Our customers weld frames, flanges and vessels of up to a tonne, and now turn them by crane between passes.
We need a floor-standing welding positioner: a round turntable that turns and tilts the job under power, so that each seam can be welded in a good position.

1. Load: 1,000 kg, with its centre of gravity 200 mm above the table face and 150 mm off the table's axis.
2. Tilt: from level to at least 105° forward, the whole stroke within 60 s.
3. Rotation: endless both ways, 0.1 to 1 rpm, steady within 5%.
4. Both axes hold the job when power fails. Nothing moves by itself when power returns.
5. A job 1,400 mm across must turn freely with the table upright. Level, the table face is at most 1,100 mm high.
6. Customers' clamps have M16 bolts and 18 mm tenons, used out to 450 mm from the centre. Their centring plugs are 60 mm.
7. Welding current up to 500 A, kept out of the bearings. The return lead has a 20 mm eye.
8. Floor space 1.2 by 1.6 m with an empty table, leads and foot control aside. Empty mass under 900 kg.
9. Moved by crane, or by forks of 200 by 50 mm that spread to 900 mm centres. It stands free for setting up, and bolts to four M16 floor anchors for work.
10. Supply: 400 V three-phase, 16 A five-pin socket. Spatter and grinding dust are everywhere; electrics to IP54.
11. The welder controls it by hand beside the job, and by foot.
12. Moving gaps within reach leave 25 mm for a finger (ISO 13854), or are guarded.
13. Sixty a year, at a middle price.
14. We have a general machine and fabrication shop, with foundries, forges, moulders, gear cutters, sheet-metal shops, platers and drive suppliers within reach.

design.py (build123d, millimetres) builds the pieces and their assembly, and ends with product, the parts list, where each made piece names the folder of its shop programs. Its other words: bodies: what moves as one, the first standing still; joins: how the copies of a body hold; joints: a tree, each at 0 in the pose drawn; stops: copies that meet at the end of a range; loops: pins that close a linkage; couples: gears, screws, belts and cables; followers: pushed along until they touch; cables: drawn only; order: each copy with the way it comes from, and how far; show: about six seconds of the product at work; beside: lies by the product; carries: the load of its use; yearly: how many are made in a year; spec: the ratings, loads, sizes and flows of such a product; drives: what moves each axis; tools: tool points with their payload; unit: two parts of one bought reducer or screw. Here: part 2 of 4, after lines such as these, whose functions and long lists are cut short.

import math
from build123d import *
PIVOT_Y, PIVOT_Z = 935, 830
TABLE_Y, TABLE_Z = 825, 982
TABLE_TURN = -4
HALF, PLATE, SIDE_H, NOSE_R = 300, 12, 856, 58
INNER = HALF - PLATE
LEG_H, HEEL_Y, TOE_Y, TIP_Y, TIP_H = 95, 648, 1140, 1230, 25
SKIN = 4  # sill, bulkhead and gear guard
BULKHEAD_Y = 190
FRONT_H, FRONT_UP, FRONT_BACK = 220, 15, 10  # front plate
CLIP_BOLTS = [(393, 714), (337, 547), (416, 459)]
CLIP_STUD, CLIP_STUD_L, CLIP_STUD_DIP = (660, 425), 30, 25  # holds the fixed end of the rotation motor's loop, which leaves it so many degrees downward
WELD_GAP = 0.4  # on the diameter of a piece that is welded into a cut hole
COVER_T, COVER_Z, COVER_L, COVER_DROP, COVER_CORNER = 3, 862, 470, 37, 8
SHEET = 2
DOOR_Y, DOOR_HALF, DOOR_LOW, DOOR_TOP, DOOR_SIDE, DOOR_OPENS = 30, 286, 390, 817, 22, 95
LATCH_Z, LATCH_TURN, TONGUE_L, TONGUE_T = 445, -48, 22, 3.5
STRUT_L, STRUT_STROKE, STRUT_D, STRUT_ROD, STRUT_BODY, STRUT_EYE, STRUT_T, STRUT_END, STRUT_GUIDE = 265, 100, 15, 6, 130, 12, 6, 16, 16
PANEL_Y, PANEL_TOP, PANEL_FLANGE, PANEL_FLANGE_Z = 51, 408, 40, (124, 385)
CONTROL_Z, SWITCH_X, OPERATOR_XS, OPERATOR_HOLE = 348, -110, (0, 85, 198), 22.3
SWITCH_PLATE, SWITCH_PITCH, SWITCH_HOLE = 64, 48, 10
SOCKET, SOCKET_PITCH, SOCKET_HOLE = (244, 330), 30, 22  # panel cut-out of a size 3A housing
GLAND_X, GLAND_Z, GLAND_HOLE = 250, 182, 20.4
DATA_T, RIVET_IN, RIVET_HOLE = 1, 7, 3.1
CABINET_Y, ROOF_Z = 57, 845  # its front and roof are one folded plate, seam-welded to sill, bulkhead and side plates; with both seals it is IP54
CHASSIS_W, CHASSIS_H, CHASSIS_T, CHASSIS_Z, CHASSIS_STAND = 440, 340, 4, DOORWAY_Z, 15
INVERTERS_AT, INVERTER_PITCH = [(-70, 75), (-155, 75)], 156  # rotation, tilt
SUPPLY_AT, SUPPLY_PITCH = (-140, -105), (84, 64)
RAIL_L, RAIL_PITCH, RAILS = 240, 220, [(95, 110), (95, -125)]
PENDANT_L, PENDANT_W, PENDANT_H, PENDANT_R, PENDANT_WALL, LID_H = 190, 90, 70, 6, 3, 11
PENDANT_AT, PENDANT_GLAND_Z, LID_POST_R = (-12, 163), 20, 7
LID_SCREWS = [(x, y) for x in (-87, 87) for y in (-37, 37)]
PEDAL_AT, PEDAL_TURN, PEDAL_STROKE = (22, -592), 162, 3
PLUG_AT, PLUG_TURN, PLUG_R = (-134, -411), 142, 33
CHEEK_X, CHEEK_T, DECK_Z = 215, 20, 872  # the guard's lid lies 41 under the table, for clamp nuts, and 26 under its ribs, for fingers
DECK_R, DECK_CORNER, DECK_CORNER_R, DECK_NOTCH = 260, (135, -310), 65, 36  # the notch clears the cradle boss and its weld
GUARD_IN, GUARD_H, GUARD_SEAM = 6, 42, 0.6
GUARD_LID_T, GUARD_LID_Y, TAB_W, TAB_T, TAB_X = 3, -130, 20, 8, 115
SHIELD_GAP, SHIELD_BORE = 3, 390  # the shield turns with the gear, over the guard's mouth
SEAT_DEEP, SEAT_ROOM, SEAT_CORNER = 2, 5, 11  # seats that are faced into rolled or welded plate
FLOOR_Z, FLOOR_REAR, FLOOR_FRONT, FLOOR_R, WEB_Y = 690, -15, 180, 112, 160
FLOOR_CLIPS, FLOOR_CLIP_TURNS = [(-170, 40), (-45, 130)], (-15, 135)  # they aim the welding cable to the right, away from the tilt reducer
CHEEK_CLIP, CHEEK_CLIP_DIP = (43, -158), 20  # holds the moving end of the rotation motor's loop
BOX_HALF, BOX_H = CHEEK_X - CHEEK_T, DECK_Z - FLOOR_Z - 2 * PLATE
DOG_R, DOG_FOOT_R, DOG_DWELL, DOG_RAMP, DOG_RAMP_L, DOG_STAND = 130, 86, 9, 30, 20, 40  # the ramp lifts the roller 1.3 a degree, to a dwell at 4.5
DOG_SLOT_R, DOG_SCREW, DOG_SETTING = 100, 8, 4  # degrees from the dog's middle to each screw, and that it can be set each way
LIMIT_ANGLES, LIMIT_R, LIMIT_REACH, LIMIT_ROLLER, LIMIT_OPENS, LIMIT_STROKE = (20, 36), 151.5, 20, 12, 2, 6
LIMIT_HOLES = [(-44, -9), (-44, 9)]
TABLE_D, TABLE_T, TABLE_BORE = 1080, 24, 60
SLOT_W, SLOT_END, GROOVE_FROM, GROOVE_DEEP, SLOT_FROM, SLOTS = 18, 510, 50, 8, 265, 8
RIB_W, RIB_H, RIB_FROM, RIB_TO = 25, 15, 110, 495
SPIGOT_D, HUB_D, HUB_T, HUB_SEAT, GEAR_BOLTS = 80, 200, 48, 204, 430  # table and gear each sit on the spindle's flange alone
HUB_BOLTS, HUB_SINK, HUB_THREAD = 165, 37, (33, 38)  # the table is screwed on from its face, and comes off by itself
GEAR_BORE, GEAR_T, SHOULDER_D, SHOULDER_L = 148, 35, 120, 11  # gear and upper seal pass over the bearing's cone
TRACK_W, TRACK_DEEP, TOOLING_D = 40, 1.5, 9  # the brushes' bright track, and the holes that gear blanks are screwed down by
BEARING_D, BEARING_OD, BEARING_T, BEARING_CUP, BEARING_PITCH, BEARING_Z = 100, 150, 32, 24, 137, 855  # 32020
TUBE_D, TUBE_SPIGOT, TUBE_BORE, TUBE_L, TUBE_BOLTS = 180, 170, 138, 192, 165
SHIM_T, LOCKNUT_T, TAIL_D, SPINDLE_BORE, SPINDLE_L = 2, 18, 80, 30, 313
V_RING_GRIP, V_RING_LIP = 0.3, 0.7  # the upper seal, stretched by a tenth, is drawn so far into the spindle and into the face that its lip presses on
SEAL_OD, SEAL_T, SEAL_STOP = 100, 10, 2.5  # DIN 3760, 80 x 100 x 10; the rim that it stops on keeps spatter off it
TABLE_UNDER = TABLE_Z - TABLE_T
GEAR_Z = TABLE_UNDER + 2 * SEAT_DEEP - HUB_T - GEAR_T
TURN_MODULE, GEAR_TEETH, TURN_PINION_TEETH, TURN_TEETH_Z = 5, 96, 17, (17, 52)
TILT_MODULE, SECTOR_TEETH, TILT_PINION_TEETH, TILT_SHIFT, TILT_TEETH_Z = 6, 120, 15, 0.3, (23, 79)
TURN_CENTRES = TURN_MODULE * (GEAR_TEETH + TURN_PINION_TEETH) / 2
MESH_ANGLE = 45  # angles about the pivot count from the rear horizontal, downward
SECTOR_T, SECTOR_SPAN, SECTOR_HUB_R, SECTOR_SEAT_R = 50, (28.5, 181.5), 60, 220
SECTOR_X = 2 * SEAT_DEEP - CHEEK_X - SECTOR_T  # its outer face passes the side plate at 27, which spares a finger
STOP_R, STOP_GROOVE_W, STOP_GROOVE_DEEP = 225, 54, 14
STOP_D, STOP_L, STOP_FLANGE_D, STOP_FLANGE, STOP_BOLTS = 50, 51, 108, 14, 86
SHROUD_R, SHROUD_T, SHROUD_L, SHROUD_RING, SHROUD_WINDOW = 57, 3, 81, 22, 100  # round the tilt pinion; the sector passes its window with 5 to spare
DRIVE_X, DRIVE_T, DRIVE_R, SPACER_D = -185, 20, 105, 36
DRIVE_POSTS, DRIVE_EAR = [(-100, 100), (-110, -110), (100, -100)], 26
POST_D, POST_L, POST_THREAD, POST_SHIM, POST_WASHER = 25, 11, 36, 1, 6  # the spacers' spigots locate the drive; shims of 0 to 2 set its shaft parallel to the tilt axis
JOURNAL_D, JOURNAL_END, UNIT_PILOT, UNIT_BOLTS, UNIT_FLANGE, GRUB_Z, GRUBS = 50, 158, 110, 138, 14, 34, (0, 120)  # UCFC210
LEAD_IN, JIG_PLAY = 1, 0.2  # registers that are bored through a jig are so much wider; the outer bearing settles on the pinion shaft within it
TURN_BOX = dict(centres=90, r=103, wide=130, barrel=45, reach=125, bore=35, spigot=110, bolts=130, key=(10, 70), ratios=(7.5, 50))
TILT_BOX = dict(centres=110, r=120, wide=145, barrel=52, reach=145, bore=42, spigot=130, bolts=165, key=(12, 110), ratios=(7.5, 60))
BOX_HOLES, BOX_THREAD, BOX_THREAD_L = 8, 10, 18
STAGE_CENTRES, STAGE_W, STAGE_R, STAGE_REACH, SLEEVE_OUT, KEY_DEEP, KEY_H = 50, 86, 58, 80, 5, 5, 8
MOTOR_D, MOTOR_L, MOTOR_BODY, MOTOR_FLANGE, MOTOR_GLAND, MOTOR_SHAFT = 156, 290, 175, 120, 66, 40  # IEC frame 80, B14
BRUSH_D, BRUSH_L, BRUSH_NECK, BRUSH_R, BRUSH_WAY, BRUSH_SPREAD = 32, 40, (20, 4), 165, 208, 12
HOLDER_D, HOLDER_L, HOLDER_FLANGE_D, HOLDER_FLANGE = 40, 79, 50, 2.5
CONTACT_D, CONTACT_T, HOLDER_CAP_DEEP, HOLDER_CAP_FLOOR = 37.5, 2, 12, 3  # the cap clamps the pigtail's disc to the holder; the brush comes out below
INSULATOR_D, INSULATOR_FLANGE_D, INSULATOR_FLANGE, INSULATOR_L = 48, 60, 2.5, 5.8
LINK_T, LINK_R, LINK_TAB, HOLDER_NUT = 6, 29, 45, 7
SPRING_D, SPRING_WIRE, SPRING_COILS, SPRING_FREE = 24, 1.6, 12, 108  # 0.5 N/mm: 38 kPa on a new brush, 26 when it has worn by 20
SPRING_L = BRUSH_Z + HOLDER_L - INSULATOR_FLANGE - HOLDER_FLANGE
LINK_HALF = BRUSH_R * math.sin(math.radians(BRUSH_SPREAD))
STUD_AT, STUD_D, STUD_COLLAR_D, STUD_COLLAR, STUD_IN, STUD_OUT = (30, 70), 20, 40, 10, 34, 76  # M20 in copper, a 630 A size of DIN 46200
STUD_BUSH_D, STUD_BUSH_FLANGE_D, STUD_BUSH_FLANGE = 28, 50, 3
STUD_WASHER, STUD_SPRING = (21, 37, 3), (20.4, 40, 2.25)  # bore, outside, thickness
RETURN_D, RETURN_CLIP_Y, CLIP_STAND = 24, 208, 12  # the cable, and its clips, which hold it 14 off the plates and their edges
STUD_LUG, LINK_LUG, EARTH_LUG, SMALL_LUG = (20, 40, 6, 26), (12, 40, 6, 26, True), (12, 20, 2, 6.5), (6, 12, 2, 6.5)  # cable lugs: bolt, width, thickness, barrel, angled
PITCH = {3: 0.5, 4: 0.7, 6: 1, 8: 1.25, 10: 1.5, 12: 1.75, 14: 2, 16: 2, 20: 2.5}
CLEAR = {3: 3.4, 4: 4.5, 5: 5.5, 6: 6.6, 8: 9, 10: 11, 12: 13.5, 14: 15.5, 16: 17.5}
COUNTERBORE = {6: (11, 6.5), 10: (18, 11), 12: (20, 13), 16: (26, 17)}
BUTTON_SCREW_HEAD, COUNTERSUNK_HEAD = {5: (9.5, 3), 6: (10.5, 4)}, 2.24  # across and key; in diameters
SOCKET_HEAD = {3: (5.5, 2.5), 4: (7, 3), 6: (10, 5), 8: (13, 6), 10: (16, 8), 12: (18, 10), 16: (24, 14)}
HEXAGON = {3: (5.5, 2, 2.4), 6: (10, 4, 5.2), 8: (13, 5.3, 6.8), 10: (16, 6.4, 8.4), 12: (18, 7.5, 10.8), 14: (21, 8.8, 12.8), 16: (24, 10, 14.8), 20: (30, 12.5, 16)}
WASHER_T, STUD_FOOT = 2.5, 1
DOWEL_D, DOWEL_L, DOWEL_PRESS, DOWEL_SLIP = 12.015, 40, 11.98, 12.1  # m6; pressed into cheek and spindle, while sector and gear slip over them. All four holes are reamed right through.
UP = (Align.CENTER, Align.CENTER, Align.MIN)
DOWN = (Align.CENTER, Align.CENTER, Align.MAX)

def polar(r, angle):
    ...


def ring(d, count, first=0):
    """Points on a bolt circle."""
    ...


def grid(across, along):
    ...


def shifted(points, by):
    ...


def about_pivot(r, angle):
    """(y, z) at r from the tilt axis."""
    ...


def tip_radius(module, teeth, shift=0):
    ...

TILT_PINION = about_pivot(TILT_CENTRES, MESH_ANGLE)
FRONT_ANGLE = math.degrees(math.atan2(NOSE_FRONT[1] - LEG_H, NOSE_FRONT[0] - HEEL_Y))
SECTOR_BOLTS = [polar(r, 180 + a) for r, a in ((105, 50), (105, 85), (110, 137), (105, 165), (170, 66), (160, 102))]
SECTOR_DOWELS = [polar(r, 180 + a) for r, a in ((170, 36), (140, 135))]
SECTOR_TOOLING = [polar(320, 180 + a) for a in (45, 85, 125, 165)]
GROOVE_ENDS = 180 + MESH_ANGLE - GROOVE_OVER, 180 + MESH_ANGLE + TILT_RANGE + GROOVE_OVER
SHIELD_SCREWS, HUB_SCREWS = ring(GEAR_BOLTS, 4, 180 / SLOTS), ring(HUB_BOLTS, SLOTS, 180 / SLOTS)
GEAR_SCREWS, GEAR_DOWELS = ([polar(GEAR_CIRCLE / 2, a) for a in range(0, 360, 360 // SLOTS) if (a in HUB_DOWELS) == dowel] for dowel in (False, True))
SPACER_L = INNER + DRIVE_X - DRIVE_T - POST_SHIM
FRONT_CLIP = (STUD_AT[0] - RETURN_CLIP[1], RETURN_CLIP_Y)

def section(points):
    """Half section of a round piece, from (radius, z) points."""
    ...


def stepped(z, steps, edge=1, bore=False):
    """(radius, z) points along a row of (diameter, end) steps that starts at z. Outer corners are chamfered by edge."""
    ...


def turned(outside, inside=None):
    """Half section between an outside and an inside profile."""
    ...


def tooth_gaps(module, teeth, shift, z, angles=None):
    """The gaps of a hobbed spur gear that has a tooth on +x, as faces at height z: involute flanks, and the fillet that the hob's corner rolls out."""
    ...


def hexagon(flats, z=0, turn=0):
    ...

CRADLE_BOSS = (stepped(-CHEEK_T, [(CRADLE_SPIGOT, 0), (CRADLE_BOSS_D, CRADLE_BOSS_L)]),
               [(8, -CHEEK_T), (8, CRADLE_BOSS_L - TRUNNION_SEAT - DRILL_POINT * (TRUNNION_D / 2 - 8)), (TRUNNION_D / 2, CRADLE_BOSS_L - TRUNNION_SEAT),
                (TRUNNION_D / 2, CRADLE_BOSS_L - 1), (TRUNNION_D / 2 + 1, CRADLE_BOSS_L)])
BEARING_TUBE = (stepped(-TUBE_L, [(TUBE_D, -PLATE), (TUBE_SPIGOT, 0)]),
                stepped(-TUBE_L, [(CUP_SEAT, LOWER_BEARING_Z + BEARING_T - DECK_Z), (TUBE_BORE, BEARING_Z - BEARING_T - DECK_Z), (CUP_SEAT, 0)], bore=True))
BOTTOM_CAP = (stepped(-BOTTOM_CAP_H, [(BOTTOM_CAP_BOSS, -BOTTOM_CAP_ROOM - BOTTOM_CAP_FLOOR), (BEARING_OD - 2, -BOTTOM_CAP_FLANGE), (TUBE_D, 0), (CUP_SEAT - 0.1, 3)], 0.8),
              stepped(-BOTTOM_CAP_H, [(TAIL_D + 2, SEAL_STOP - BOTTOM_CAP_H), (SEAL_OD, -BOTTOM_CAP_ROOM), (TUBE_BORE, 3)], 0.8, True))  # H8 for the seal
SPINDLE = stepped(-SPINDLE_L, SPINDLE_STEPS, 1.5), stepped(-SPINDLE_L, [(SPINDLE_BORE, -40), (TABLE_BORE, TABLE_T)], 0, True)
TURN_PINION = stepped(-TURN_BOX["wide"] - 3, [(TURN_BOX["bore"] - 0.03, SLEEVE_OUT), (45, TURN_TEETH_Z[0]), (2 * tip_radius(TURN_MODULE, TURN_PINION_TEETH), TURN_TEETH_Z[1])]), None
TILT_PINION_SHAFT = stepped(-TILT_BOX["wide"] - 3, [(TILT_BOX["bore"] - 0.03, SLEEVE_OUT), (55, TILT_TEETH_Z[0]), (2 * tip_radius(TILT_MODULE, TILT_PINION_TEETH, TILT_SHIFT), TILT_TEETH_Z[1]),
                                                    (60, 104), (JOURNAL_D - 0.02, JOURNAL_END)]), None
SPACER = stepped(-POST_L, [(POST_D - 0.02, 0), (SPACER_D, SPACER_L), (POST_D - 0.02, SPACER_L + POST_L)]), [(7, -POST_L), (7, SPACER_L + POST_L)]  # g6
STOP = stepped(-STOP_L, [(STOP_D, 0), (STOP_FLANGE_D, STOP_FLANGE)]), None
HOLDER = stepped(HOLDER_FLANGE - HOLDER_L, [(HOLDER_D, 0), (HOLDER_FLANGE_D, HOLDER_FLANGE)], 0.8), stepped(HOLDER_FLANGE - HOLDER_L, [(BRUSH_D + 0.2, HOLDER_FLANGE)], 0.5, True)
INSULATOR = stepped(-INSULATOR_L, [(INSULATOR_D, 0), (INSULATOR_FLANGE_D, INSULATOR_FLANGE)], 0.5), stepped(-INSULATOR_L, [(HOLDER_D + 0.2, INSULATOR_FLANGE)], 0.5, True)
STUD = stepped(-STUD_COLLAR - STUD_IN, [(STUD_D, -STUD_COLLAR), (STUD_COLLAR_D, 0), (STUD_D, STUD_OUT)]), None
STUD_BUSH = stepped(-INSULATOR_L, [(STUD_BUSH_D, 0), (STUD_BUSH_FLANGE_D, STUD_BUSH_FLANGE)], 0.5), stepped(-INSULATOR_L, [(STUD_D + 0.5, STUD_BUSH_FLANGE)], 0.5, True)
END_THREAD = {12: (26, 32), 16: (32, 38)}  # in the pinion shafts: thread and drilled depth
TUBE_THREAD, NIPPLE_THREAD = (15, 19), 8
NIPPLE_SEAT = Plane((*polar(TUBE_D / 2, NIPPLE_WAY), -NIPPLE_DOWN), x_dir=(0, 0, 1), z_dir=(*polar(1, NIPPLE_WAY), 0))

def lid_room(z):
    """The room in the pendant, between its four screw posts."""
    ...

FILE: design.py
def make_cradle_floor():
    with BuildPart() as floor:
        with BuildSketch():
            with Locations((0, FLOOR_REAR)):
                Rectangle(2 * BOX_HALF, FLOOR_FRONT - FLOOR_REAR, align=(Align.CENTER, Align.MIN))
            Circle(FLOOR_R)
            Circle((TUBE_D + WELD_GAP) / 2, mode=Mode.SUBTRACT)
        extrude(amount=PLATE)
        with Locations(*FLOOR_CLIPS):
            Hole(6)
    return floor.part


def make_cradle_web():
    with BuildPart() as web:
        with BuildSketch() as outline:
            Rectangle(2 * BOX_HALF, BOX_H)
            chamfer(outline.vertices(), 10)  # clears the seams, and vents the box
        extrude(amount=PLATE)
    return web.part


def make_cradle_rib():
    with BuildPart() as rib:
        with BuildSketch() as outline:
            Rectangle(BOX_HALF - TUBE_D / 2, BOX_H, align=(Align.MIN, Align.CENTER))
            chamfer(outline.vertices(), 10)
        extrude(amount=PLATE)
    return rib.part


def make_cradle_boss():
    with BuildPart() as boss:
        revolve(turned(*CRADLE_BOSS), Axis.Z)
    return boss.part


def make_bearing_tube():
    with BuildPart() as tube:
        revolve(turned(*BEARING_TUBE), Axis.Z)
        with Locations(*[(x, y, -TUBE_L) for x, y in ring(TUBE_BOLTS, 4, 45)]):
            Cylinder(3, TUBE_THREAD[0], align=UP, mode=Mode.SUBTRACT)
            Cylinder(2.5, TUBE_THREAD[1], align=UP, mode=Mode.SUBTRACT)
        with Locations(NIPPLE_SEAT):
            Cylinder(3, NIPPLE_THREAD, align=DOWN, mode=Mode.SUBTRACT)
            Cylinder(2.5, TUBE_D / 2, align=DOWN, mode=Mode.SUBTRACT)
    return tube.part


def make_bottom_cap():
    with BuildPart() as cap:
        revolve(turned(*BOTTOM_CAP), Axis.Z)
        with Locations(*ring(TUBE_BOLTS, 4, 45)):
            Hole(CLEAR[6] / 2)
    return cap.part


def make_trip_dog():
    """A ramp cam about the tilt axis, set along its slot."""
    crest = polar(DOG_R, DOG_DWELL)
    toe = shifted([polar(DOG_RAMP_L, 90 + DOG_DWELL + DOG_RAMP)], crest)[0]
    heel = polar(DOG_FOOT_R, 2 * DOG_SCREW + DOG_SETTING)
    with BuildPart() as dog:
        with BuildSketch():
            with BuildLine():
                for (x, y), r in ((crest, DOG_R), (heel, DOG_FOOT_R)):
                    ThreePointArc((x, -y), (r, 0), (x, y))
                for side in (1, -1):
                    Polyline(*[(x, side * y) for x, y in (crest, toe, heel)])
            make_face()
            SlotArc(Edge.make_three_point_arc(*[polar(DOG_SLOT_R, k * (DOG_SCREW + DOG_SETTING)) for k in (-1, 0, 1)]), CLEAR[8], mode=Mode.SUBTRACT)
        extrude(amount=PLATE, dir=(0, 0, 1))
    return dog.part


def sector_outline(stock=0):
    r = tip_radius(TILT_MODULE, SECTOR_TEETH, -TILT_SHIFT) + stock
    first, last = (180 + a for a in SECTOR_SPAN)
    with BuildSketch() as sketch:
        with BuildLine():
            ThreePointArc(polar(r, first), polar(r, 270), polar(r, last))
            Polyline(polar(r, first), (0, 0), polar(r, last))
        make_face()
        Circle(SECTOR_HUB_R, mode=Mode.SUBTRACT)
    return sketch.sketch


def stop_groove():
    """The stop pin stands in this groove of the sector, whose ends are the hard stops."""
    with BuildSketch() as groove:
        SlotArc(Edge.make_three_point_arc(*[polar(STOP_R, a) for a in (GROOVE_ENDS[0], sum(GROOVE_ENDS) / 2, GROOVE_ENDS[1])]), STOP_GROOVE_W)
    return groove.sketch


def make_tilt_sector():
    step = 360 / SECTOR_TEETH
    gaps = [180 + SECTOR_SPAN[0] + k * step for k in range(round((SECTOR_SPAN[1] - SECTOR_SPAN[0]) / step) + 1)]
    with BuildPart() as sector:
        extrude(sector_outline(), SECTOR_T)
        with Locations((0, 0, SECTOR_T)):
            Cylinder(SECTOR_SEAT_R, SEAT_DEEP, align=DOWN, mode=Mode.SUBTRACT)
        extrude(stop_groove(), STOP_GROOVE_DEEP, dir=(0, 0, 1), mode=Mode.SUBTRACT)
        with Locations(*[Location((x, y, 0), (180, 0, 0)) for x, y in SECTOR_BOLTS]):
            CounterBoreHole(CLEAR[16] / 2, COUNTERBORE[16][0] / 2, COUNTERBORE[16][1])
        with Locations(*SECTOR_DOWELS):
            Hole(DOWEL_SLIP / 2)
        with Locations(*SECTOR_TOOLING):
            Hole(TOOLING_D / 2)
        extrude(tooth_gaps(TILT_MODULE, SECTOR_TEETH, -TILT_SHIFT, 0, gaps), SECTOR_T, dir=(0, 0, 1), mode=Mode.SUBTRACT)
    return sector.part


# ================================================================ table
def make_table():
    with BuildPart() as table:
        Cylinder(TABLE_D / 2, TABLE_T, align=UP)
        Hole(SPIGOT_D / 2)
        Cylinder(HUB_SEAT / 2, SEAT_DEEP, align=UP, mode=Mode.SUBTRACT)
        with BuildSketch(Plane.XY.offset(TABLE_T)):  # grooves for the tenons of clamps and chucks
            with PolarLocations((GROOVE_FROM + SLOT_END) / 2, SLOTS):
                SlotOverall(SLOT_END - GROOVE_FROM, SLOT_W)
        extrude(amount=-GROOVE_DEEP, mode=Mode.SUBTRACT)
        with BuildSketch():  # slots for M16 clamp bolts
            with PolarLocations((SLOT_FROM + SLOT_END) / 2, SLOTS, 180 / SLOTS):
                SlotOverall(SLOT_END - SLOT_FROM, SLOT_W)
        extrude(amount=TABLE_T, mode=Mode.SUBTRACT)
        with Locations(*[(x, y, TABLE_T) for x, y in HUB_SCREWS]):
            CounterSinkHole(CLEAR[16] / 2, HUB_SINK / 2, counter_sink_angle=90)
    return table.part


def make_table_rib():
    with BuildPart() as rib:
        with Locations((RIB_FROM, 0)):
            Box(RIB_TO - RIB_FROM, RIB_W, RIB_H, align=(Align.MIN, Align.CENTER, Align.CENTER))
    return rib.part


def make_spindle():
    with BuildPart() as spindle:
        revolve(turned(*SPINDLE), Axis.Z)
        with Locations(*[(x, y, SEAT_DEEP) for x, y in HUB_SCREWS]):
            Cylinder(8, HUB_THREAD[0], align=DOWN, mode=Mode.SUBTRACT)
            Cylinder(7, HUB_THREAD[1], align=DOWN, mode=Mode.SUBTRACT)
        with Locations(*[(x, y, SEAT_DEEP) for x, y in GEAR_SCREWS]):
            CounterBoreHole(CLEAR[12] / 2, COUNTERBORE[12][0] / 2, COUNTERBORE[12][1])
        with Locations(*GEAR_DOWELS):
            Hole(DOWEL_PRESS / 2)
    return spindle.part


def make_table_gear():
    seat = GEAR_T - SEAT_DEEP
    with BuildPart() as gear:
        revolve(turned([(tip_radius(TURN_MODULE, GEAR_TEETH), z) for z in (0, GEAR_T)],
                       [(GEAR_BORE / 2, 0), (GEAR_BORE / 2, seat - LEAD_IN), (GEAR_BORE / 2 + LEAD_IN, seat), (HUB_SEAT / 2, seat), (HUB_SEAT / 2, GEAR_T)]), Axis.Z)
        with Locations(*GEAR_SCREWS):
            Hole(6)
        with Locations(*GEAR_DOWELS):
            Hole(DOWEL_SLIP / 2)
        with Locations(*SHIELD_SCREWS):  # they also take eye bolts
            Hole(6)
        with BuildSketch():
            Circle(BRUSH_R + TRACK_W / 2)
            Circle(BRUSH_R - TRACK_W / 2, mode=Mode.SUBTRACT)
        extrude(amount=TRACK_DEEP, mode=Mode.SUBTRACT)
        extrude(tooth_gaps(TURN_MODULE, GEAR_TEETH, 0, 0), GEAR_T, dir=(0, 0, 1), mode=Mode.SUBTRACT)
    return gear.part


def make_gear_shield():
    """Lies on the gear, and keeps fingers and spatter off the teeth."""
    with BuildPart() as shield:
        Cylinder(DECK_R - GUARD_IN - SKIN - SHIELD_GAP, GUARD_LID_T, align=UP)
        Hole(SHIELD_BORE / 2)
        with Locations(*SHIELD_SCREWS):
            Hole(CLEAR[12] / 2)
    return shield.part


# ================================================================ drives
def pinion_shaft(profile, box, module, teeth, shift, span, thread):
    """A pinion cut on its shaft, with a DIN 6885 keyway and a thread for the end screw."""
    end = profile[0][0][1]
    with BuildPart() as shaft:
        revolve(turned(*profile), Axis.Z)
        extrude(tooth_gaps(module, teeth, shift, span[0]), span[1] - span[0], dir=(0, 0, 1), mode=Mode.SUBTRACT)
        with BuildSketch(Plane.YZ.offset(box["bore"] / 2 - KEY_DEEP)):
            with Locations((0, -box["wide"] / 2 + 15)):
                SlotOverall(box["key"][1], box["key"][0], rotation=90)
        extrude(amount=KEY_DEEP, mode=Mode.SUBTRACT)
        with Locations((0, 0, end)):
            Cylinder(thread / 2, END_THREAD[thread][0], align=UP, mode=Mode.SUBTRACT)
            Cylinder((thread - PITCH[thread]) / 2, END_THREAD[thread][1], align=UP, mode=Mode.SUBTRACT)
    return shaft.part


def make_rotation_pinion():
    return pinion_shaft(TURN_PINION, TURN_BOX, TURN_MODULE, TURN_PINION_TEETH, 0, TURN_TEETH_Z, 12)


def make_tilt_pinion():
    return pinion_shaft(TILT_PINION_SHAFT, TILT_BOX, TILT_MODULE, TILT_PINION_TEETH, TILT_SHIFT, TILT_TEETH_Z, 16)


def make_drive_plate():
    (x0, _), (x1, y1), (_, y2) = DRIVE_POSTS
    with BuildPart() as plate:
        with BuildSketch() as outline:
            Polygon((x0 - DRIVE_EAR, DRIVE_R + DRIVE_EAR), (x1 - DRIVE_EAR, y1 - DRIVE_EAR), (DRIVE_R + DRIVE_EAR, y2 - DRIVE_EAR), (DRIVE_R + DRIVE_EAR, 17), (17, DRIVE_R + DRIVE_EAR), align=None)
            fillet(outline.vertices(), DRIVE_EAR)
        extrude(amount=DRIVE_T)
        with Locations((0, 0, DRIVE_T)):
            CounterSinkHole(TILT_BOX["spigot"] / 2, TILT_BOX["spigot"] / 2 + LEAD_IN, counter_sink_angle=90)
        with Locations(*[Location((x, y, 0), (180, 0, 0)) for x, y in DRIVE_POSTS]):
            CounterSinkHole(POST_D / 2, POST_D / 2 + LEAD_IN, counter_sink_angle=90)
        with Locations(*[Location((x, y, 0), (180, 0, 0)) for x, y in ring(TILT_BOX["bolts"], BOX_HOLES)]):
            CounterBoreHole(CLEAR[BOX_THREAD] / 2, COUNTERBORE[BOX_THREAD][0] / 2, COUNTERBORE[BOX_THREAD][1])
    return plate.part


def make_drive_spacer():
    with BuildPart() as spacer:
        revolve(turned(*SPACER), Axis.Z)
        for z, align in ((-POST_L, UP), (SPACER_L + POST_L, DOWN)):
            with Locations((0, 0, z)):
                Cylinder(8, POST_THREAD, align=align, mode=Mode.SUBTRACT)
    return spacer.part


def make_stop_pin():
    with BuildPart() as pin:
        revolve(turned(*STOP), Axis.Z)
        with Locations(*ring(STOP_BOLTS, 4, 45)):
            Hole(CLEAR[10] / 2)
    return pin.part


def make_pinion_shroud():
    """A rolled ring with its seam toward -y and the sector's window toward +y."""
    with BuildPart() as shroud:
        Cylinder(SHROUD_R + SHROUD_T, SHROUD_L, align=UP)
        Hole(SHROUD_R)
        with BuildSketch(Plane.XY.offset(SHROUD_RING)):
            Polygon((0, 0), *[polar(2 * SHROUD_R, 90 + k * SHROUD_WINDOW / 2) for k in (-1, 0, 1)], align=None)
        extrude(amount=SHROUD_L, mode=Mode.SUBTRACT)
        Box(GUARD_SEAM, 2 * SHROUD_R, SHROUD_L, align=(Align.CENTER, Align.MAX, Align.MIN), mode=Mode.SUBTRACT)
    return shroud.part


# ================================================================ welding return
def make_brush_holder():
    with BuildPart() as holder:
        revolve(turned(*HOLDER), Axis.Z)
    return holder.part


def make_brush_insulator():
    with BuildPart() as bush:
        revolve(turned(*INSULATOR), Axis.Z)
    return bush.part


def make_brush_spring():
    with BuildPart() as spring:
        Cylinder(SPRING_D / 2, SPRING_L, align=UP)
        Hole(SPRING_D / 2 - SPRING_WIRE)
    return spring.part


def make_brush_link():
    with BuildPart() as link:
        with BuildSketch():
            SlotCenterToCenter(2 * LINK_HALF, 2 * LINK_R)
            with Locations((0, LINK_TAB / 2)):
                SlotCenterToCenter(LINK_TAB, LINK_LUG[1], rotation=90)
            with Locations((-LINK_HALF, 0), (LINK_HALF, 0)):
                Circle(HOLDER_D / 2 + 0.3, mode=Mode.SUBTRACT)
            with Locations((0, LINK_TAB)):
                Circle(CLEAR[12] / 2, mode=Mode.SUBTRACT)
        extrude(amount=LINK_T)
    return link.part


def make_return_stud():
    with BuildPart() as stud:
        revolve(turned(*STUD), Axis.Z)
    return stud.part


def make_stud_insulator():
    with BuildPart() as bush:
        revolve(turned(*STUD_BUSH), Axis.Z)
    return bush.part


# ================================================================ bought: geared motors, their worm teeth undrawn
def worm_axis(box):
    """The main worm's axis, from the mesh toward the first stage."""
    return Plane(origin=(0, box["centres"], -box["wide"] / 2), x_dir=(0, 1, 0), z_dir=(1, 0, 0))


def motor_axis(box):
    """The motor's flange; the motor lies toward -z."""
    return Pos(box["reach"] + STAGE_W / 2, box["centres"] + STAGE_CENTRES, -box["wide"] / 2 - STAGE_REACH)

def make_reducer_case(box):
    wide, r, reach, barrel = box["wide"], box["r"], box["reach"], box["barrel"]
    with BuildPart() as case:
        revolve(section([(0, 3.5), (box["spigot"] / 2 - 1, 3.5), (box["spigot"] / 2 - 0.03, 2.5), (box["spigot"] / 2 - 0.03, 0), (r - 18, 0), (r - 18, -14), (r, -26), (r, 26 - wide), (r - 18, 14 - wide), (r - 18, -wide), (0, -wide)]), Axis.Z)
        with Locations(*[(0, 0, -wide / 2 + k * 16) for k in range(-2, 3)]):  # cooling ribs
            Cylinder(r + 4, 4)
        with Locations(worm_axis(box).offset(-r)):
            Cylinder(barrel, r + reach, align=UP)
        with Locations(worm_axis(box).offset(reach)):
            Cylinder(STAGE_R, STAGE_W, align=UP)
        with Locations(motor_axis(box)):
            Cylinder(MOTOR_FLANGE / 2, 12, align=UP)
            Cylinder(32, STAGE_REACH + 55, align=UP)
        with Locations((0, 0, -wide / 2)):
            Cylinder(r - 10, wide - 70, mode=Mode.SUBTRACT)
        Hole(box["bore"] / 2 + 8.05)
        with Locations(worm_axis(box).offset(12 - r)):
            Cylinder(15.05, r + reach + STAGE_W - 24, align=UP, mode=Mode.SUBTRACT)
        with Locations(worm_axis(box)):
            Cylinder(barrel - 12, r, mode=Mode.SUBTRACT)
        with Locations(worm_axis(box).offset(reach + STAGE_W / 2)):
            Cylinder(STAGE_R - 10, 40, mode=Mode.SUBTRACT)
        with Locations(motor_axis(box)):
            Cylinder(9.55, STAGE_REACH + 46, align=UP, mode=Mode.SUBTRACT)
            Cylinder(15.05, STAGE_REACH, align=UP, mode=Mode.SUBTRACT)
            with Locations((0, 0, STAGE_REACH)):
                Cylinder(22, 60, mode=Mode.SUBTRACT)
        with Locations(*ring(box["bolts"], BOX_HOLES)):
            Cylinder(BOX_THREAD / 2, BOX_THREAD_L, align=DOWN, mode=Mode.SUBTRACT)
    return case.part


def make_reducer_wheel(box):
    """The main worm wheel on its hollow shaft."""
    with BuildPart() as wheel:
        with Locations((0, 0, -box["wide"] / 2)):
            Cylinder(box["bore"] / 2 + 8, box["wide"] + 2 * SLEEVE_OUT)
            Cylinder(box["centres"] - 21, 36)
        Hole(box["bore"] / 2)
        Box(box["bore"] / 2 + 3.3, box["key"][0], 3 * box["wide"], align=(Align.MIN, Align.CENTER, Align.CENTER), mode=Mode.SUBTRACT)
    return wheel.part


def make_reducer_worm(box):
    """The main worm with the first stage's wheel."""
    with BuildPart() as worm:
        with Locations(worm_axis(box).offset(12.1 - box["r"])):
            Cylinder(15, box["r"] + box["reach"] + STAGE_W - 24.2, align=UP)
        with Locations(worm_axis(box)):
            Cylinder(20.5, 70)
        with Locations(worm_axis(box).offset(box["reach"] + STAGE_W / 2)):
            Cylinder(STAGE_CENTRES - 13, 24)
    return worm.part


def make_motor_stator():
    with BuildPart() as stator:
        with BuildSketch(Plane.XY.offset(-42)):
            Circle(MOTOR_D / 2 - 9)
            with PolarLocations(MOTOR_D / 2 - 6, 24):
                Rectangle(12, 3)
        extrude(amount=42 - MOTOR_BODY)
        revolve(section([(0, 0), (MOTOR_FLANGE / 2, 0), (MOTOR_FLANGE / 2, -24), (MOTOR_D / 2 - 4, -34), (MOTOR_D / 2 - 4, -44), (0, -44)]), Axis.Z)
        with Locations((0, -92, -100)):  # terminal box
            Box(96, 62, 96)
        with Locations((0, -100, -100)):
            Cylinder(11, 2 * MOTOR_GLAND, rotation=(0, 90, 0))  # its two entries
        with Locations((0, 0, -100)):
            Cylinder(37.4, 110, mode=Mode.SUBTRACT)
        Hole(9.55)
    return stator.part


def make_reducer_input():
    """The first stage's worm, whose hollow end takes the motor's shaft."""
    with BuildPart() as worm:
        revolve(section([(9.5, 2), (15, 2), (15, STAGE_REACH - 28), (9.5, STAGE_REACH - 28), (9.5, STAGE_REACH + 45.9), (0, STAGE_REACH + 45.9), (0, MOTOR_SHAFT + 2), (9.5, MOTOR_SHAFT + 2)]), Axis.Z)
        with Locations((0, 0, STAGE_REACH)):
            Cylinder(12.5, 40)
    return worm.part


def make_motor_rotor():
    """Cage and shaft; its key is undrawn."""
    with BuildPart() as rotor:
        with Locations((0, 0, MOTOR_SHAFT)):
            Cylinder(9.5, MOTOR_SHAFT + MOTOR_BODY + 35, align=DOWN)
        with Locations((0, 0, -100)):
            Cylinder(37, 100)
    return rotor.part


def make_motor_cowl(end, grille):
    with BuildPart() as cowl:
        r = MOTOR_D / 2
        revolve(section([(r, -MOTOR_BODY), (r, 10 - end), (r - 10, -end), (0, -end), (0, 2 - end), (r - 11, 2 - end), (r - 2, 11 - end), (r - 2, -MOTOR_BODY)]), Axis.Z)
        if grille:
            with BuildSketch(Plane.XY.offset(-end)):
                with PolarLocations(42, 12):
                    SlotOverall(40, 8)
            extrude(amount=2, mode=Mode.SUBTRACT)
    return cowl.part


def make_motor_brake():
    with BuildPart() as brake:
        revolve(section([(9.55, -MOTOR_BODY), (51.5, -MOTOR_BODY), (51.5, -MOTOR_BODY - 8), (47, -MOTOR_BODY - 8), (47, -MOTOR_BODY - 16), (51.5, -MOTOR_BODY - 16), (51.5, -MOTOR_BODY - 43), (9.55, -MOTOR_BODY - 43)]), Axis.Z)
    return brake.part


def make_motor_fan():
    """A mains fan in the cowl, which cools the motor when it runs slowly."""
    with BuildPart() as fan:
        with Locations((0, 0, 2 - MOTOR_L)):
            Cylinder(20, 50, align=UP)
            with Locations((0, 0, 30)):
                with PolarLocations(42, 7):
                    Box(50, 26, 2, rotation=(35, 0, 0))
    return fan.part


# ================================================================ bought: bearings and seals
def make_bearing_cup():
    with BuildPart() as cup:
        revolve(section([(65.5, 0), (BEARING_OD / 2 - 1.5, 0), (BEARING_OD / 2, 1.5), (BEARING_OD / 2, BEARING_CUP), (72.7, BEARING_CUP)]), Axis.Z)
    return cup.part


def make_bearing_cone():
    """Inner ring with its row of rollers, drawn as one ring."""
    r = BEARING_D / 2
    with BuildPart() as cone:
        revolve(section([(r, 0), (58, 0), (57.5, 3), (65.8, 1.1), (72.65, 23.9), (63, 27), (64, BEARING_T), (r + 2, BEARING_T), (r, BEARING_T - 2)]), Axis.Z)
    return cone.part


def make_spindle_seal():
    """A V-ring, stretched onto the spindle under the gear. Its lip runs on the tube's end face, and lifts to let spent grease out."""
    r, high = GEAR_BORE / 2, GEAR_Z - DECK_Z
    with BuildPart() as seal:
        revolve(section([(r - V_RING_GRIP, 2.5), (r + 5, -V_RING_LIP), (r + 6.5, -V_RING_LIP), (r + 2, 3.2), (r + 5.5, 4), (r + 4, high), (r - V_RING_GRIP, high)]), Axis.Z)
    return seal.part


def make_tail_seal():
    """Its lip points outward, so that it keeps dust out and lets spent grease pass."""
    r, outer = TAIL_D / 2, SEAL_OD / 2
    with BuildPart() as seal:
        revolve(section([(outer, 0), (outer, SEAL_T), (r + 1.5, SEAL_T), (r + 1.5, 5), (r, 3), (r + 1.5, 1), (r + 4, 1), (r + 4, SEAL_T - 2.5), (outer - 2.5, SEAL_T - 2.5), (outer - 2.5, 0)]), Axis.Z)
    return seal.part


def make_locknut():
    with BuildPart() as nut:
        revolve(section([(BEARING_D / 2, 0), (65, 0), (65, LOCKNUT_T - 4), (60, LOCKNUT_T), (BEARING_D / 2, LOCKNUT_T)]), Axis.Z)
        with PolarLocations(65, 4):
            Box(10, 12, 2 * LOCKNUT_T, mode=Mode.SUBTRACT)
    return nut.part


def make_unit_housing():
    pilot = UNIT_PILOT / 2 - 0.03
    with BuildPart() as housing:
        revolve(section([(31.5, 28), (50, 28), (53, UNIT_FLANGE), (82.5, UNIT_FLANGE), (82.5, 0), (pilot, 0), (pilot, -11), (pilot - 1, -12), (45, -12), (45, -2), (31.5, -2)]), Axis.Z)
        with Locations(*ring(UNIT_BOLTS, 4, 45)):
            Hole(8)
    return housing.part


def make_unit_ring():
    with BuildPart() as inner:
        revolve(turned(stepped(-9, [(62.9, 42.6)], 0.6), stepped(-9, [(JOURNAL_D, 42.6)], 0.6, True)), Axis.Z)
        with Locations(*[Location((0, 0, GRUB_Z), (0, 0, a)) for a in GRUBS]):
            Cylinder(4, JOURNAL_D, rotation=(0, 90, 0), align=UP, mode=Mode.SUBTRACT)
    return inner.part


# ================================================================ bought: fasteners
def shank(d, length):
    c = min(0.12 * d, 0.6)
    return [(0, -length), (d / 2 - c, -length), (d / 2, c - length)]


def make_cap_screw(d, length):
    head, key = SOCKET_HEAD[d]
    with BuildPart() as screw:
        revolve(section(shank(d, length) + [(d / 2, 0), (head / 2, 0), (head / 2, 0.9 * d), (head / 2 - 0.1 * d, d), (0, d)]), Axis.Z)
        extrude(hexagon(key, d), -0.55 * d, mode=Mode.SUBTRACT)
    return screw.part


def make_countersunk_screw(d, length):
    with BuildPart() as screw:
        revolve(section(shank(d, length) + [(d / 2, (1 - COUNTERSUNK_HEAD) * d / 2), (COUNTERSUNK_HEAD * d / 2, 0), (0, 0)]), Axis.Z)
        extrude(hexagon(0.6 * d), -0.44 * d, mode=Mode.SUBTRACT)
    return screw.part


def make_button_screw(d, length):
    (head, key), high = BUTTON_SCREW_HEAD[d], 0.55 * d
    with BuildPart() as screw:
        revolve(section(shank(d, length) + [(d / 2, 0), (head / 2, 0), (head / 2, 0.15 * high), (0.45 * head, 0.4 * high), (0.4 * d, high), (0, high)]), Axis.Z)
        extrude(hexagon(key, high), -d / 3, mode=Mode.SUBTRACT)
    return screw.part


def make_hexagon_bolt(d, length):
    flats, high, _ = HEXAGON[d]
    with BuildPart() as bolt:
        extrude(hexagon(flats), high)
        revolve(section([(0, 0), (flats, 0), (flats, high - flats * 0.4), (flats / 2, high), (0, high)]), Axis.Z, mode=Mode.INTERSECT)
        revolve(section(shank(d, length) + [(d / 2, 0), (0, 0)]), Axis.Z)
    return bolt.part


def make_nut(d, flats=None, high=None):
    with BuildPart() as nut:
        extrude(hexagon(flats or HEXAGON[d][0]), high or HEXAGON[d][2])
        Hole(d / 2)
    return nut.part


def make_insert_nut():
    """M6 with a nylon ring."""
    flats, _, high = HEXAGON[6]
    with BuildPart() as nut:
        extrude(hexagon(flats), high)
        revolve(section([(0, high), (4.7, high), (4, 7), (0, 7)]), Axis.Z)
        Hole(3)
    return nut.part


def make_grub_screw():
    with BuildPart() as screw:
        revolve(section([(0, -8), (2.75, -8), (4, -6.75), (4, -0.6), (3.4, 0), (0, 0)]), Axis.Z)
        extrude(hexagon(4), -3, mode=Mode.SUBTRACT)
    return screw.part


def make_weld_stud(d, length):
    with BuildPart() as stud:
        revolve(turned(stepped(0, [(d, length)], 0.3)), Axis.Z)
    return stud.part


def make_flanged_stud(length):
    """M6, ISO 13918 PT."""
    with BuildPart() as stud:
        revolve(turned(stepped(0, [(7.5, STUD_FOOT), (6, length)], 0.2)), Axis.Z)
    return stud.part


def make_washer(bore, outside, thick):
    with BuildPart() as washer:
        Cylinder(outside / 2, thick, align=UP)
        Hole(bore / 2)
    return washer.part


def make_dowel():
    with BuildPart() as dowel:
        revolve(turned(stepped(0, [(DOWEL_D, DOWEL_L)], 1.2)), Axis.Z)
    return dowel.part


def make_key(width, length):
    with BuildPart() as key:
        with BuildSketch():
            SlotOverall(length, width)
        extrude(amount=KEY_H)
    return key.part


def make_rivet():
    grip = DATA_T + SHEET
    with BuildPart() as rivet:
        revolve(section([(0, 1.8), (1.6, 1.3), (2.6, 0), (1.5, 0), (1.5, -grip), (2.6, -grip), (1.6, -grip - 1.3), (0, -grip - 1.8)]), Axis.Z)
    return rivet.part


def make_shoulder_screw():
    with BuildPart() as screw:
        revolve(section(shank(6, 11) + [(3, 0), (3.99, 0), (3.99, 10), (6.5, 10), (6.5, 15.5), (0, 15.5)]), Axis.Z)
        extrude(hexagon(4, 15.5), -3.3, mode=Mode.SUBTRACT)
    return screw.part


def make_standoff(d, flats, length, stud):
    with BuildPart() as standoff:
        extrude(hexagon(flats), length)
        Cylinder(d / 2, stud, align=DOWN)
        with Locations((0, 0, length)):
            Cylinder(d / 2, length - 3, align=DOWN, mode=Mode.SUBTRACT)
    return standoff.part


def make_grease_nipple():
    with BuildPart() as nipple:
        extrude(hexagon(7), 3)
        revolve(section([(0, -5.5), (3, -5.5), (3, 3), (2.4, 4.4), (2.4, 5.8), (3.2, 6.8), (3.2, 7.9), (1.6, 10.5), (0, 10.5)]), Axis.Z)
    return nipple.part


def make_cable_clip(bore, reach, bolt=12, band=24):
    r, foot = bore / 2 + 1.5, bolt + 2
    with BuildPart() as clip:
        with BuildSketch(Plane.XZ):
            with Locations((-foot, 0)):
                Rectangle(reach + foot, 2, align=(Align.MIN, Align.MIN))
            with Locations((reach, r)):
                Circle(r)
                Circle(bore / 2, mode=Mode.SUBTRACT)
        extrude(amount=band / 2, both=True)
        Hole(bolt / 2 + 0.5)
    return clip.part


def barrel_axis(wide, thick, barrel, angled=False):
    return Plane((0.8 * wide, 0, thick)) if angled else Plane((0.8 * wide, 0, barrel / 2 + 0.1), z_dir=(1, 0, 0))


def make_cable_lug(bolt, wide, thick, barrel, angled=False):
    with BuildPart() as lug:
        with BuildSketch():
            with Locations((wide / 4, 0)):
                SlotOverall(1.5 * wide, wide)
        extrude(amount=thick)
        with Locations(barrel_axis(wide, thick, barrel, angled)):
            Cylinder(barrel / 2, 2 * barrel, align=UP)
            with Locations((0, 0, barrel / 2)):
                Cylinder(0.4 * barrel, 2 * barrel, align=UP, mode=Mode.SUBTRACT)
        Hole(bolt / 2 + 0.3)
    return lug.part


def make_brush():
    with BuildPart() as brush:
        revolve(turned(stepped(-BRUSH_NECK[1], [(BRUSH_NECK[0], 0), (BRUSH_D, BRUSH_L)])), Axis.Z)
    return brush.part


def make_brush_contact():
    """The disc at the pigtail's end; its boss centres the spring."""
    with BuildPart() as contact:
        revolve(turned(stepped(-CONTACT_T, [(CONTACT_D, 0), BRUSH_NECK], 0.5)), Axis.Z)
    return contact.part


def make_holder_cap():
    with BuildPart() as cap:
        extrude(hexagon(46, -HOLDER_CAP_FLOOR), HOLDER_CAP_FLOOR + HOLDER_CAP_DEEP)
        Cylinder(HOLDER_D / 2, HOLDER_CAP_DEEP, align=UP, mode=Mode.SUBTRACT)
    return cap.part


def strut_eye(x, way):
    """An eye of the gas spring, with its neck and shoulder along way."""
    with BuildPart() as eye:
        with Locations((x, 0)):
            Cylinder(STRUT_EYE / 2, STRUT_T)
            with Locations((way * (STRUT_END - 3) / 2, 0)):
                Box(STRUT_END - 3, 0.8 * STRUT_EYE, STRUT_T)
            with Locations((way * (STRUT_END - 1.5), 0)):
                Cylinder(0.45 * STRUT_EYE, 3, rotation=(0, 90, 0))
            Hole(3.05)
    return eye.part


def make_strut_tube():
    with BuildPart() as tube:
        with Locations(Plane.YZ.offset(STRUT_END)):
            Cylinder(STRUT_D / 2, STRUT_BODY, align=UP)
        with Locations(Plane.YZ.offset(STRUT_END + 6)):
            Cylinder(STRUT_ROD / 2 + 0.1, STRUT_BODY, align=UP, mode=Mode.SUBTRACT)
            Cylinder(STRUT_D / 2 - 1.4, STRUT_BODY - STRUT_GUIDE - 6, align=UP, mode=Mode.SUBTRACT)
        add(strut_eye(0, 1))
    return tube.part


def make_strut_rod():
    with BuildPart() as rod:
        with Locations(Plane.YZ.offset(STRUT_L - STRUT_END)):
            Cylinder(STRUT_ROD / 2, STRUT_L - STRUT_STROKE - 2 * STRUT_END - 8, align=DOWN)
        with Locations(Plane.YZ.offset(STRUT_END + STRUT_BODY - STRUT_GUIDE)):  # the piston
            Cylinder(STRUT_D / 2 - 1.5, 6, align=DOWN)
        add(strut_eye(STRUT_L, -1))
    return rod.part


# ================================================================ bought: controls
def make_gland():
    with BuildPart() as gland:
        extrude(hexagon(25), 7)
        extrude(hexagon(25, 8), 11)
        revolve(section([(0, -10), (10, -10), (10, 0), (12, 0), (12, 22), (9, 27), (0, 27)]), Axis.Z)
        Hole(6.5)
    return gland.part


def make_operator(profile, grip=None, d=22):
    """The head of an operator on its threaded barrel; grip: length, width, from and to of a selector's bar."""
    with BuildPart() as head:
        revolve(section([(0, -14), (d / 2, -14), (d / 2, 0), *profile, (0, profile[-1][1])]), Axis.Z)
        if grip:
            with BuildSketch(Plane.XY.offset(grip[2])):
                SlotOverall(grip[0], grip[1], rotation=120)
            extrude(amount=grip[3] - grip[2])
    return head.part


BUTTON_HEAD = [(11, 0), (11, 9), (10, 10.5), (8.5, 10.5), (8.5, 12)]
TILT_HEAD = [(11, 0), (11, 9), (9.5, 9), (9.5, 15), (8, 16.5)]
LAMP_HEAD = [(14.5, 0), (14.5, 4), (13.5, 4), (13.5, 14), (11.5, 19), (7, 22)]
RESET_HEAD = [(14.5, 0), (14.5, 10), (13, 10), (13, 20), (11, 23)]
SELECTOR_HEAD = [(14.5, 0), (14.5, 10), (13, 12), (12, 17)]
STOP_HEAD = [(14.5, 0), (14.5, 3), (11, 5), (11, 10), (16, 12), (18, 31), (16, 34)]
KNOB_HEAD = [(23, 0), (23, 3), (19, 5), (19, 9), (21, 10), (20, 23), (18, 25)]


def make_contact_block(d=22):
    """An operator's fixing ring with its contact blocks."""
    wide = 1.5 * d - 3
    with BuildPart() as block:
        Cylinder(wide / 2 - 0.5, 14, align=DOWN)
        with Locations((0, 0, -14)):
            Box(wide, wide, 28, align=DOWN)
        Cylinder(d / 2, 13, align=DOWN, mode=Mode.SUBTRACT)
        with Locations(*[(x, y, -42) for x, y in grid(d - 6, d - 2)]):
            Cylinder(wide / 10, 3, align=UP, mode=Mode.SUBTRACT)
    return block.part


def make_legend_plate():
    with BuildPart() as plate:
        with BuildSketch():
            with Locations((0, 8)):
                RectangleRounded(28, 46, 2)
        extrude(amount=DATA_T)
        Hole(OPERATOR_HOLE / 2)
    return plate.part


def make_switch_plate():
    with BuildPart() as plate:
        with BuildSketch():
            RectangleRounded(SWITCH_PLATE, SWITCH_PLATE, 4)
        extrude(amount=8)
        Hole(4.05)
        with Locations(*[(x, y, 8) for x, y in grid(SWITCH_PITCH, SWITCH_PITCH)]):
            CounterBoreHole(CLEAR[4] / 2, 4, 4)
    return plate.part


def make_switch_body():
    with BuildPart() as body:
        with BuildSketch(Plane.XY.offset(-SHEET)):
            RectangleRounded(58, 58, 4)
        extrude(amount=-18)
        with Locations(*[(0, 0, -SHEET - 18 - k * 13) for k in range(3)]):
            Box(48, 48, 13, align=DOWN)
            Box(56, 40, 10, align=DOWN)
        Cylinder(4.05, 16, align=DOWN, mode=Mode.SUBTRACT)
        with Locations(*grid(SWITCH_PITCH, SWITCH_PITCH)):
            Cylinder(2, 14, align=DOWN, mode=Mode.SUBTRACT)
    return body.part


def make_switch_knob():
    with BuildPart() as knob:
        revolve(section([(0, -15.9), (4, -15.9), (4, 8.1), (20, 8.1), (19, 16), (0, 16)]), Axis.Z)
        with BuildSketch(Plane.XY.offset(16)):
            with Locations((2, 0)):
                SlotOverall(58, 12)
        extrude(amount=26, taper=3)
        with Locations((-6, 0, 42)):
            Box(14, 5, 12, align=DOWN, mode=Mode.SUBTRACT)
    return knob.part


def make_switch_tab():
    """The slide that takes a padlock."""
    with BuildPart() as tab:
        with Locations((-6, 0, 42)):
            Box(24, 8, 14, align=UP)
            Box(14, 5, 12, align=DOWN)
        with Locations((-6, 0, 50)):
            Cylinder(3, 8, rotation=(90, 0, 0), mode=Mode.SUBTRACT)
    return tab.part


def make_pedal_socket():
    with BuildPart() as socket:
        with BuildSketch():
            RectangleRounded(28, SOCKET_PITCH + 10, 4)
        extrude(amount=3)
        with BuildSketch():
            RectangleRounded(26, 23, 3)
        extrude(amount=26)
        with BuildSketch(Plane.XZ):  # the locking bail, which springs into the plug's grooves
            Polygon((12, 3), (14.8, 3), (14.8, 38), (14.1, 38), (13, 34), (13, 33), (13.6, 33), (13.6, 7), (12, 7), align=None)
            mirror(about=Plane.YZ)
        extrude(amount=5, both=True)
        with Locations((0, 0, 26)):
            Box(20.2, 18.2, 12, align=DOWN, mode=Mode.SUBTRACT)
        with Locations((0, -SOCKET_PITCH / 2), (0, SOCKET_PITCH / 2)):
            Hole(CLEAR[3] / 2)
    return socket.part


def make_pedal_plug():
    with BuildPart() as plug:
        with BuildSketch(Plane.YZ) as hood:
            Polygon((13, 26), (13, 76), (-3, 92), (-26, 92), (-26, 64), (-13, 58), (-13, 26), align=None)
            fillet(hood.vertices().filter_by(lambda v: v.Y > 70 and v.X > -20), 8)
        extrude(amount=13.5, both=True)
        with Locations((0, 0, 26)):
            Box(20, 18, 11.5, align=DOWN)
        with Locations((-13.5, 0, 32.95), (13.5, 0, 32.95)):
            Box(1.4, 12, 6, align=UP, mode=Mode.SUBTRACT)
        with Locations((0, -35, 78)):
            Cylinder(11.5, 18, rotation=(90, 0, 0))  # its gland
    return plug.part


def make_latch_body():
    with BuildPart() as body:
        revolve(section([(5.05, -30.9), (8, -30.9), (8, -14), (11, -14), (11, 0), (15, 0), (15, 4), (12, 14), (5.05, 14)]), Axis.Z)
    return body.part


def make_latch_handle():
    with BuildPart() as handle:
        revolve(section([(0, DOOR_Y - CABINET_Y - SKIN - TONGUE_T), (5, DOOR_Y - CABINET_Y - SKIN - TONGUE_T), (5, 14.1), (9, 14.1), (7, 32), (0, 32)]), Axis.Z)
        with BuildSketch(Plane.XY.offset(30)):
            SlotOverall(84, 14, rotation=LATCH_TURN)
        extrude(amount=11)
        fillet(handle.edges().group_by(Axis.Z)[-1], 3)
    return handle.part


def make_latch_tongue():
    with BuildPart() as tongue:
        with BuildSketch(Plane.XY.offset(DOOR_Y - CABINET_Y - SKIN)):
            with Locations((0, -TONGUE_L / 2)):
                SlotCenterToCenter(TONGUE_L, 20, rotation=90)
            Circle(5, mode=Mode.SUBTRACT)
        extrude(amount=-TONGUE_T)
        chamfer(tongue.faces().sort_by(Axis.Z)[-1].outer_wire().edges(), 1.5)  # rides up behind the doorway's edge, and draws the door onto its seal
    return tongue.part


def make_limit_switch():
    with BuildPart() as body:
        Box(55, 30, 34, align=(Align.MAX, Align.CENTER, Align.MIN))
        with Locations((-7, 0, 26)):
            Cylinder(7, 26, rotation=(0, 90, 0))
            Cylinder(4.05, 34, rotation=(0, 90, 0), mode=Mode.SUBTRACT)
        with Locations(*LIMIT_HOLES):
            Hole(CLEAR[4] / 2)
    return body.part


def make_limit_plunger():
    with BuildPart() as plunger:
        with Locations((1, 0, 26)):
            Cylinder(4, 34, rotation=(0, 90, 0))
        with Locations((LIMIT_REACH, 0, 26)):
            Cylinder(LIMIT_ROLLER / 2, 5)
    return plunger.part


def make_pendant_box():
    high = PENDANT_H - LID_H
    with BuildPart() as box:
        with BuildSketch():
            RectangleRounded(PENDANT_L, PENDANT_W, PENDANT_R)
        extrude(amount=high)
        fillet(box.edges().group_by(Axis.Z)[0], 3)
        extrude(lid_room(PENDANT_WALL), high, mode=Mode.SUBTRACT)
        with Locations(*[(x, y, high) for x, y in LID_SCREWS]):
            Cylinder(2, 14, align=DOWN, mode=Mode.SUBTRACT)
        with Locations((-PENDANT_L / 2, 0, PENDANT_GLAND_Z)):
            Cylinder(GLAND_HOLE / 2, 10, rotation=(0, 90, 0), mode=Mode.SUBTRACT)
    return box.part


def make_pedal_base():
    with BuildPart() as base:
        Box(94, 200, 6, align=(Align.CENTER, Align.MIN, Align.MIN))
        with Locations((0, 8)):
            Box(83.6, 50, 38, align=(Align.CENTER, Align.MIN, Align.MIN))
    return base.part


def make_pedal_treadle():
    with BuildPart() as treadle:
        with BuildSketch(Plane.YZ):
            Polygon((0, 8), (200, 15), (200, 32), (70, 52), (0, 52), align=None)
        extrude(amount=45, both=True)
        fillet(treadle.edges().filter_by(lambda e: e.center().Z > 31), 4)
        with BuildSketch(Plane.YZ):
            Polygon((3, 0), (197, 0), (197, 28), (70, 48), (3, 48), align=None)
        extrude(amount=42, both=True, mode=Mode.SUBTRACT)
        with Locations((0, 0, 8)):  # cable entry
            Box(14, 8, 32, mode=Mode.SUBTRACT)
    return treadle.part


def make_mains_plug():
    """IEC 60309, 16 A, 3P + N + E."""
    with BuildPart() as plug:
        revolve(section([(0, 35), (24, 35), (29, 60), (30, 100), (PLUG_R, 100), (PLUG_R, 106), (30, 106), (30, 112), (PLUG_R, 112), (PLUG_R, 122), (28, 122), (28, 160), (24.5, 160), (24.5, 122), (0, 122)]), Axis.Z)
        with Locations(*[(x, y, 122) for x, y in ring(26.5, 5)]):
            Cylinder(2.5, 34, align=UP)
    return plug.part


def make_mains_plug_cap():
    with BuildPart() as cap:
        revolve(section([(6.5, 0), (15, 0), (21, 10), (23, 35), (6.5, 35)]), Axis.Z)
        with PolarLocations(23, 8):
            Box(4, 4, 56, mode=Mode.SUBTRACT)
    return cap.part


# ================================================================ bought: switchgear
def make_rail():
    """Top-hat rail, EN 60715, 35 x 7.5."""
    with BuildPart() as rail:
        with BuildSketch(Plane.YZ):
            Polygon((-13.5, 0), (13.5, 0), (13.5, 6.5), (17.5, 6.5), (17.5, 7.5), (12.5, 7.5), (12.5, 1), (-12.5, 1), (-12.5, 7.5), (-17.5, 7.5), (-17.5, 6.5), (-13.5, 6.5), align=None)
        extrude(amount=RAIL_L / 2, both=True)
        with Locations((-RAIL_PITCH / 2, 0), (RAIL_PITCH / 2, 0)):
            Hole(CLEAR[4] / 2)
    return rail.part


def make_rail_device(wide, high, deep, poles):
    """A device that clips on the rail, with a row of terminal screws above and below its nose."""
    with BuildPart() as device:
        with Locations((0, 0, 3)):
            Box(wide, high, deep - 18, align=UP)
            Box(wide, min(45, high - 30), deep, align=UP)
        with Locations((0, 0, 6.5)):
            Box(wide, 35, 1, align=UP, mode=Mode.SUBTRACT)
            Box(wide, 33.8, 4, align=DOWN, mode=Mode.SUBTRACT)
        with Locations((0, 0, deep - 15)):
            with GridLocations(wide / poles, high - 15, poles, 2):
                Cylinder(min(3.5, wide / poles / 2 - 1.5), 5, align=DOWN, mode=Mode.SUBTRACT)
    return device.part


def make_inverter():
    with BuildPart() as inverter:
        Box(72, INVERTER_PITCH + 14, 3, align=UP)
        with GridLocations(10, 1, 8, 1):  # heat sink
            Box(2, 140, 40, align=UP)
        with Locations((0, 0, 40)):
            Box(72, 142, 84, align=UP)
        with Locations((0, 30, 124)):  # keypad
            Box(56, 60, 4, align=UP)
        with Locations((0, -INVERTER_PITCH / 2), (0, INVERTER_PITCH / 2)):
            Hole(CLEAR[4] / 2)
    return inverter.part


def make_control_supply():
    with BuildPart() as supply:
        Box(96, 80, 3, align=UP)
        Box(96, 40, 82, align=UP)
        with Locations((0, 0, 43)):
            Box(60, 72, 50)
        with Locations((0, 0, 82)):
            Box(72, 30, 18, align=UP)
        with Locations(*grid(*SUPPLY_PITCH)):
            Hole(CLEAR[4] / 2)
    return supply.part


# ================================================================ places
def at(origin, z=(0, 0, 1), x=None):
    return Location(Plane(origin=origin, z_dir=z, x_dir=x or ((0, 1, 0) if abs(z[0]) > 0.5 else (1, 0, 0))))


def sideways(x, point=(0, 0), way=1):
    """At x and (y, z), with its own z along the tilt axis."""
    return at((x, *point), (way, 0, 0))


def on(place, points, z=0):
    return [place * Pos(x, y, z) for x, y in points]


SIDES = (1, -1)
PIVOT = (PIVOT_Y, PIVOT_Z)
FLIP = Rot(180, 0, 0)
REARWARD = (0, -1, 0)
PANEL = at((0, PANEL_Y, 0), REARWARD)
LATCH = at((0, DOOR_Y, LATCH_Z), REARWARD)
BULKHEAD = at((0, BULKHEAD_Y, 0), REARWARD)
CHASSIS = at((0, BULKHEAD_Y - CHASSIS_STAND - CHASSIS_T, CHASSIS_Z), REARWARD)
FRONT = at((0, HEEL_Y, LEG_H), (0, *polar(1, FRONT_ANGLE - 90)), (-1, 0, 0)) * Pos(0, FRONT_UP, -FRONT_BACK - PLATE)
RETURN = FRONT * Pos(*STUD_AT)
RETURN_FACE = RETURN * Pos(0, 0, PLATE + STUD_BUSH_FLANGE)
RETURN_SEAT = RETURN_FACE * Pos(0, 0, STUD_WASHER[2] + HEXAGON[STUD_D][2])  # the welding lead's lug goes on the fixing nut, which a second spanner holds
PENDANT = Pos(*PENDANT_AT, COVER_Z)
LID = PENDANT * Pos(0, 0, PENDANT_H)
PEDAL = Pos(*PEDAL_AT) * Rot(0, 0, PEDAL_TURN)
PLUG = at((*PLUG_AT, PLUG_R), (*polar(1, PLUG_TURN), 0), (0, 0, 1))
DECK = Pos(0, TABLE_Y, DECK_Z)
FLOOR = Pos(0, TABLE_Y, FLOOR_Z)
SECTOR = sideways(SECTOR_X, PIVOT)
TABLE = Pos(0, TABLE_Y, TABLE_UNDER) * Rot(0, 0, TABLE_TURN)
GEAR = TABLE * Pos(0, 0, GEAR_Z - TABLE_UNDER)
TURN_DRIVE = DECK * Pos(0, -TURN_CENTRES, -PLATE)
TILT_DRIVE = at((DRIVE_X, *TILT_PINION), (-1, 0, 0), (0, 0, -1))
DRIVE_PLATE = sideways(DRIVE_X - DRIVE_T, TILT_PINION)
TURN_SHAFT = TURN_DRIVE * Rot(0, 0, 90 + 180 / TURN_PINION_TEETH + (270 - TABLE_TURN) * GEAR_TEETH / TURN_PINION_TEETH)  # a gap faces a tooth
TILT_SHAFT = TILT_DRIVE * Rot(0, 0, 180 + MESH_ANGLE + 180 / TILT_PINION_TEETH)
TURN_MOTOR = TURN_DRIVE * motor_axis(TURN_BOX) * Rot(0, 0, -90)
TILT_MOTOR = TILT_DRIVE * motor_axis(TILT_BOX) * Rot(0, 0, 180)
LINK = DECK * Rot(0, 0, BRUSH_WAY - 90) * Pos(0, BRUSH_R * math.cos(math.radians(BRUSH_SPREAD)), -PLATE - INSULATOR_FLANGE - HOLDER_NUT - LINK_T)
LINK_EYE = LINK * Pos(0, LINK_TAB) * Rot(0, 0, 360 - BRUSH_WAY) * FLIP
STUD_EYE = RETURN * Pos(0, 0, -STUD_BUSH_FLANGE - STUD_COLLAR) * Rot(0, 0, 90) * FLIP  # on the stud's collar, so no laminate carries the contact's force
STUD_STACKS = [STUD_EYE * Pos(0, 0, STUD_LUG[2]), RETURN_SEAT]  # washer, disc spring and nut
LIMITS = [at((INNER, *about_pivot(LIMIT_R, a)), (-1, 0, 0), (0, *polar(1, a))) for a in LIMIT_ANGLES]
WALL_CLIPS = [at((INNER, *p), (-1, 0, 0), (0, 0, 1)) for p in CLIP_BOLTS]
LOOP_CLIPS = [at((x - CLIP_STAND, *p), (-1, 0, 0), (0, *polar(1, 270 - dip))) for x, p, dip in ((INNER, CLIP_STUD, CLIP_STUD_DIP), (BOX_HALF, shifted([CHEEK_CLIP], PIVOT)[0], CHEEK_CLIP_DIP))]
RETURN_CLIPS = [FRONT * Pos(*FRONT_CLIP, -CLIP_STAND) * FLIP] + [p * Rot(0, 0, a) * FLIP for p, a in zip(on(FLOOR, FLOOR_CLIPS, -CLIP_STAND), FLOOR_CLIP_TURNS)]
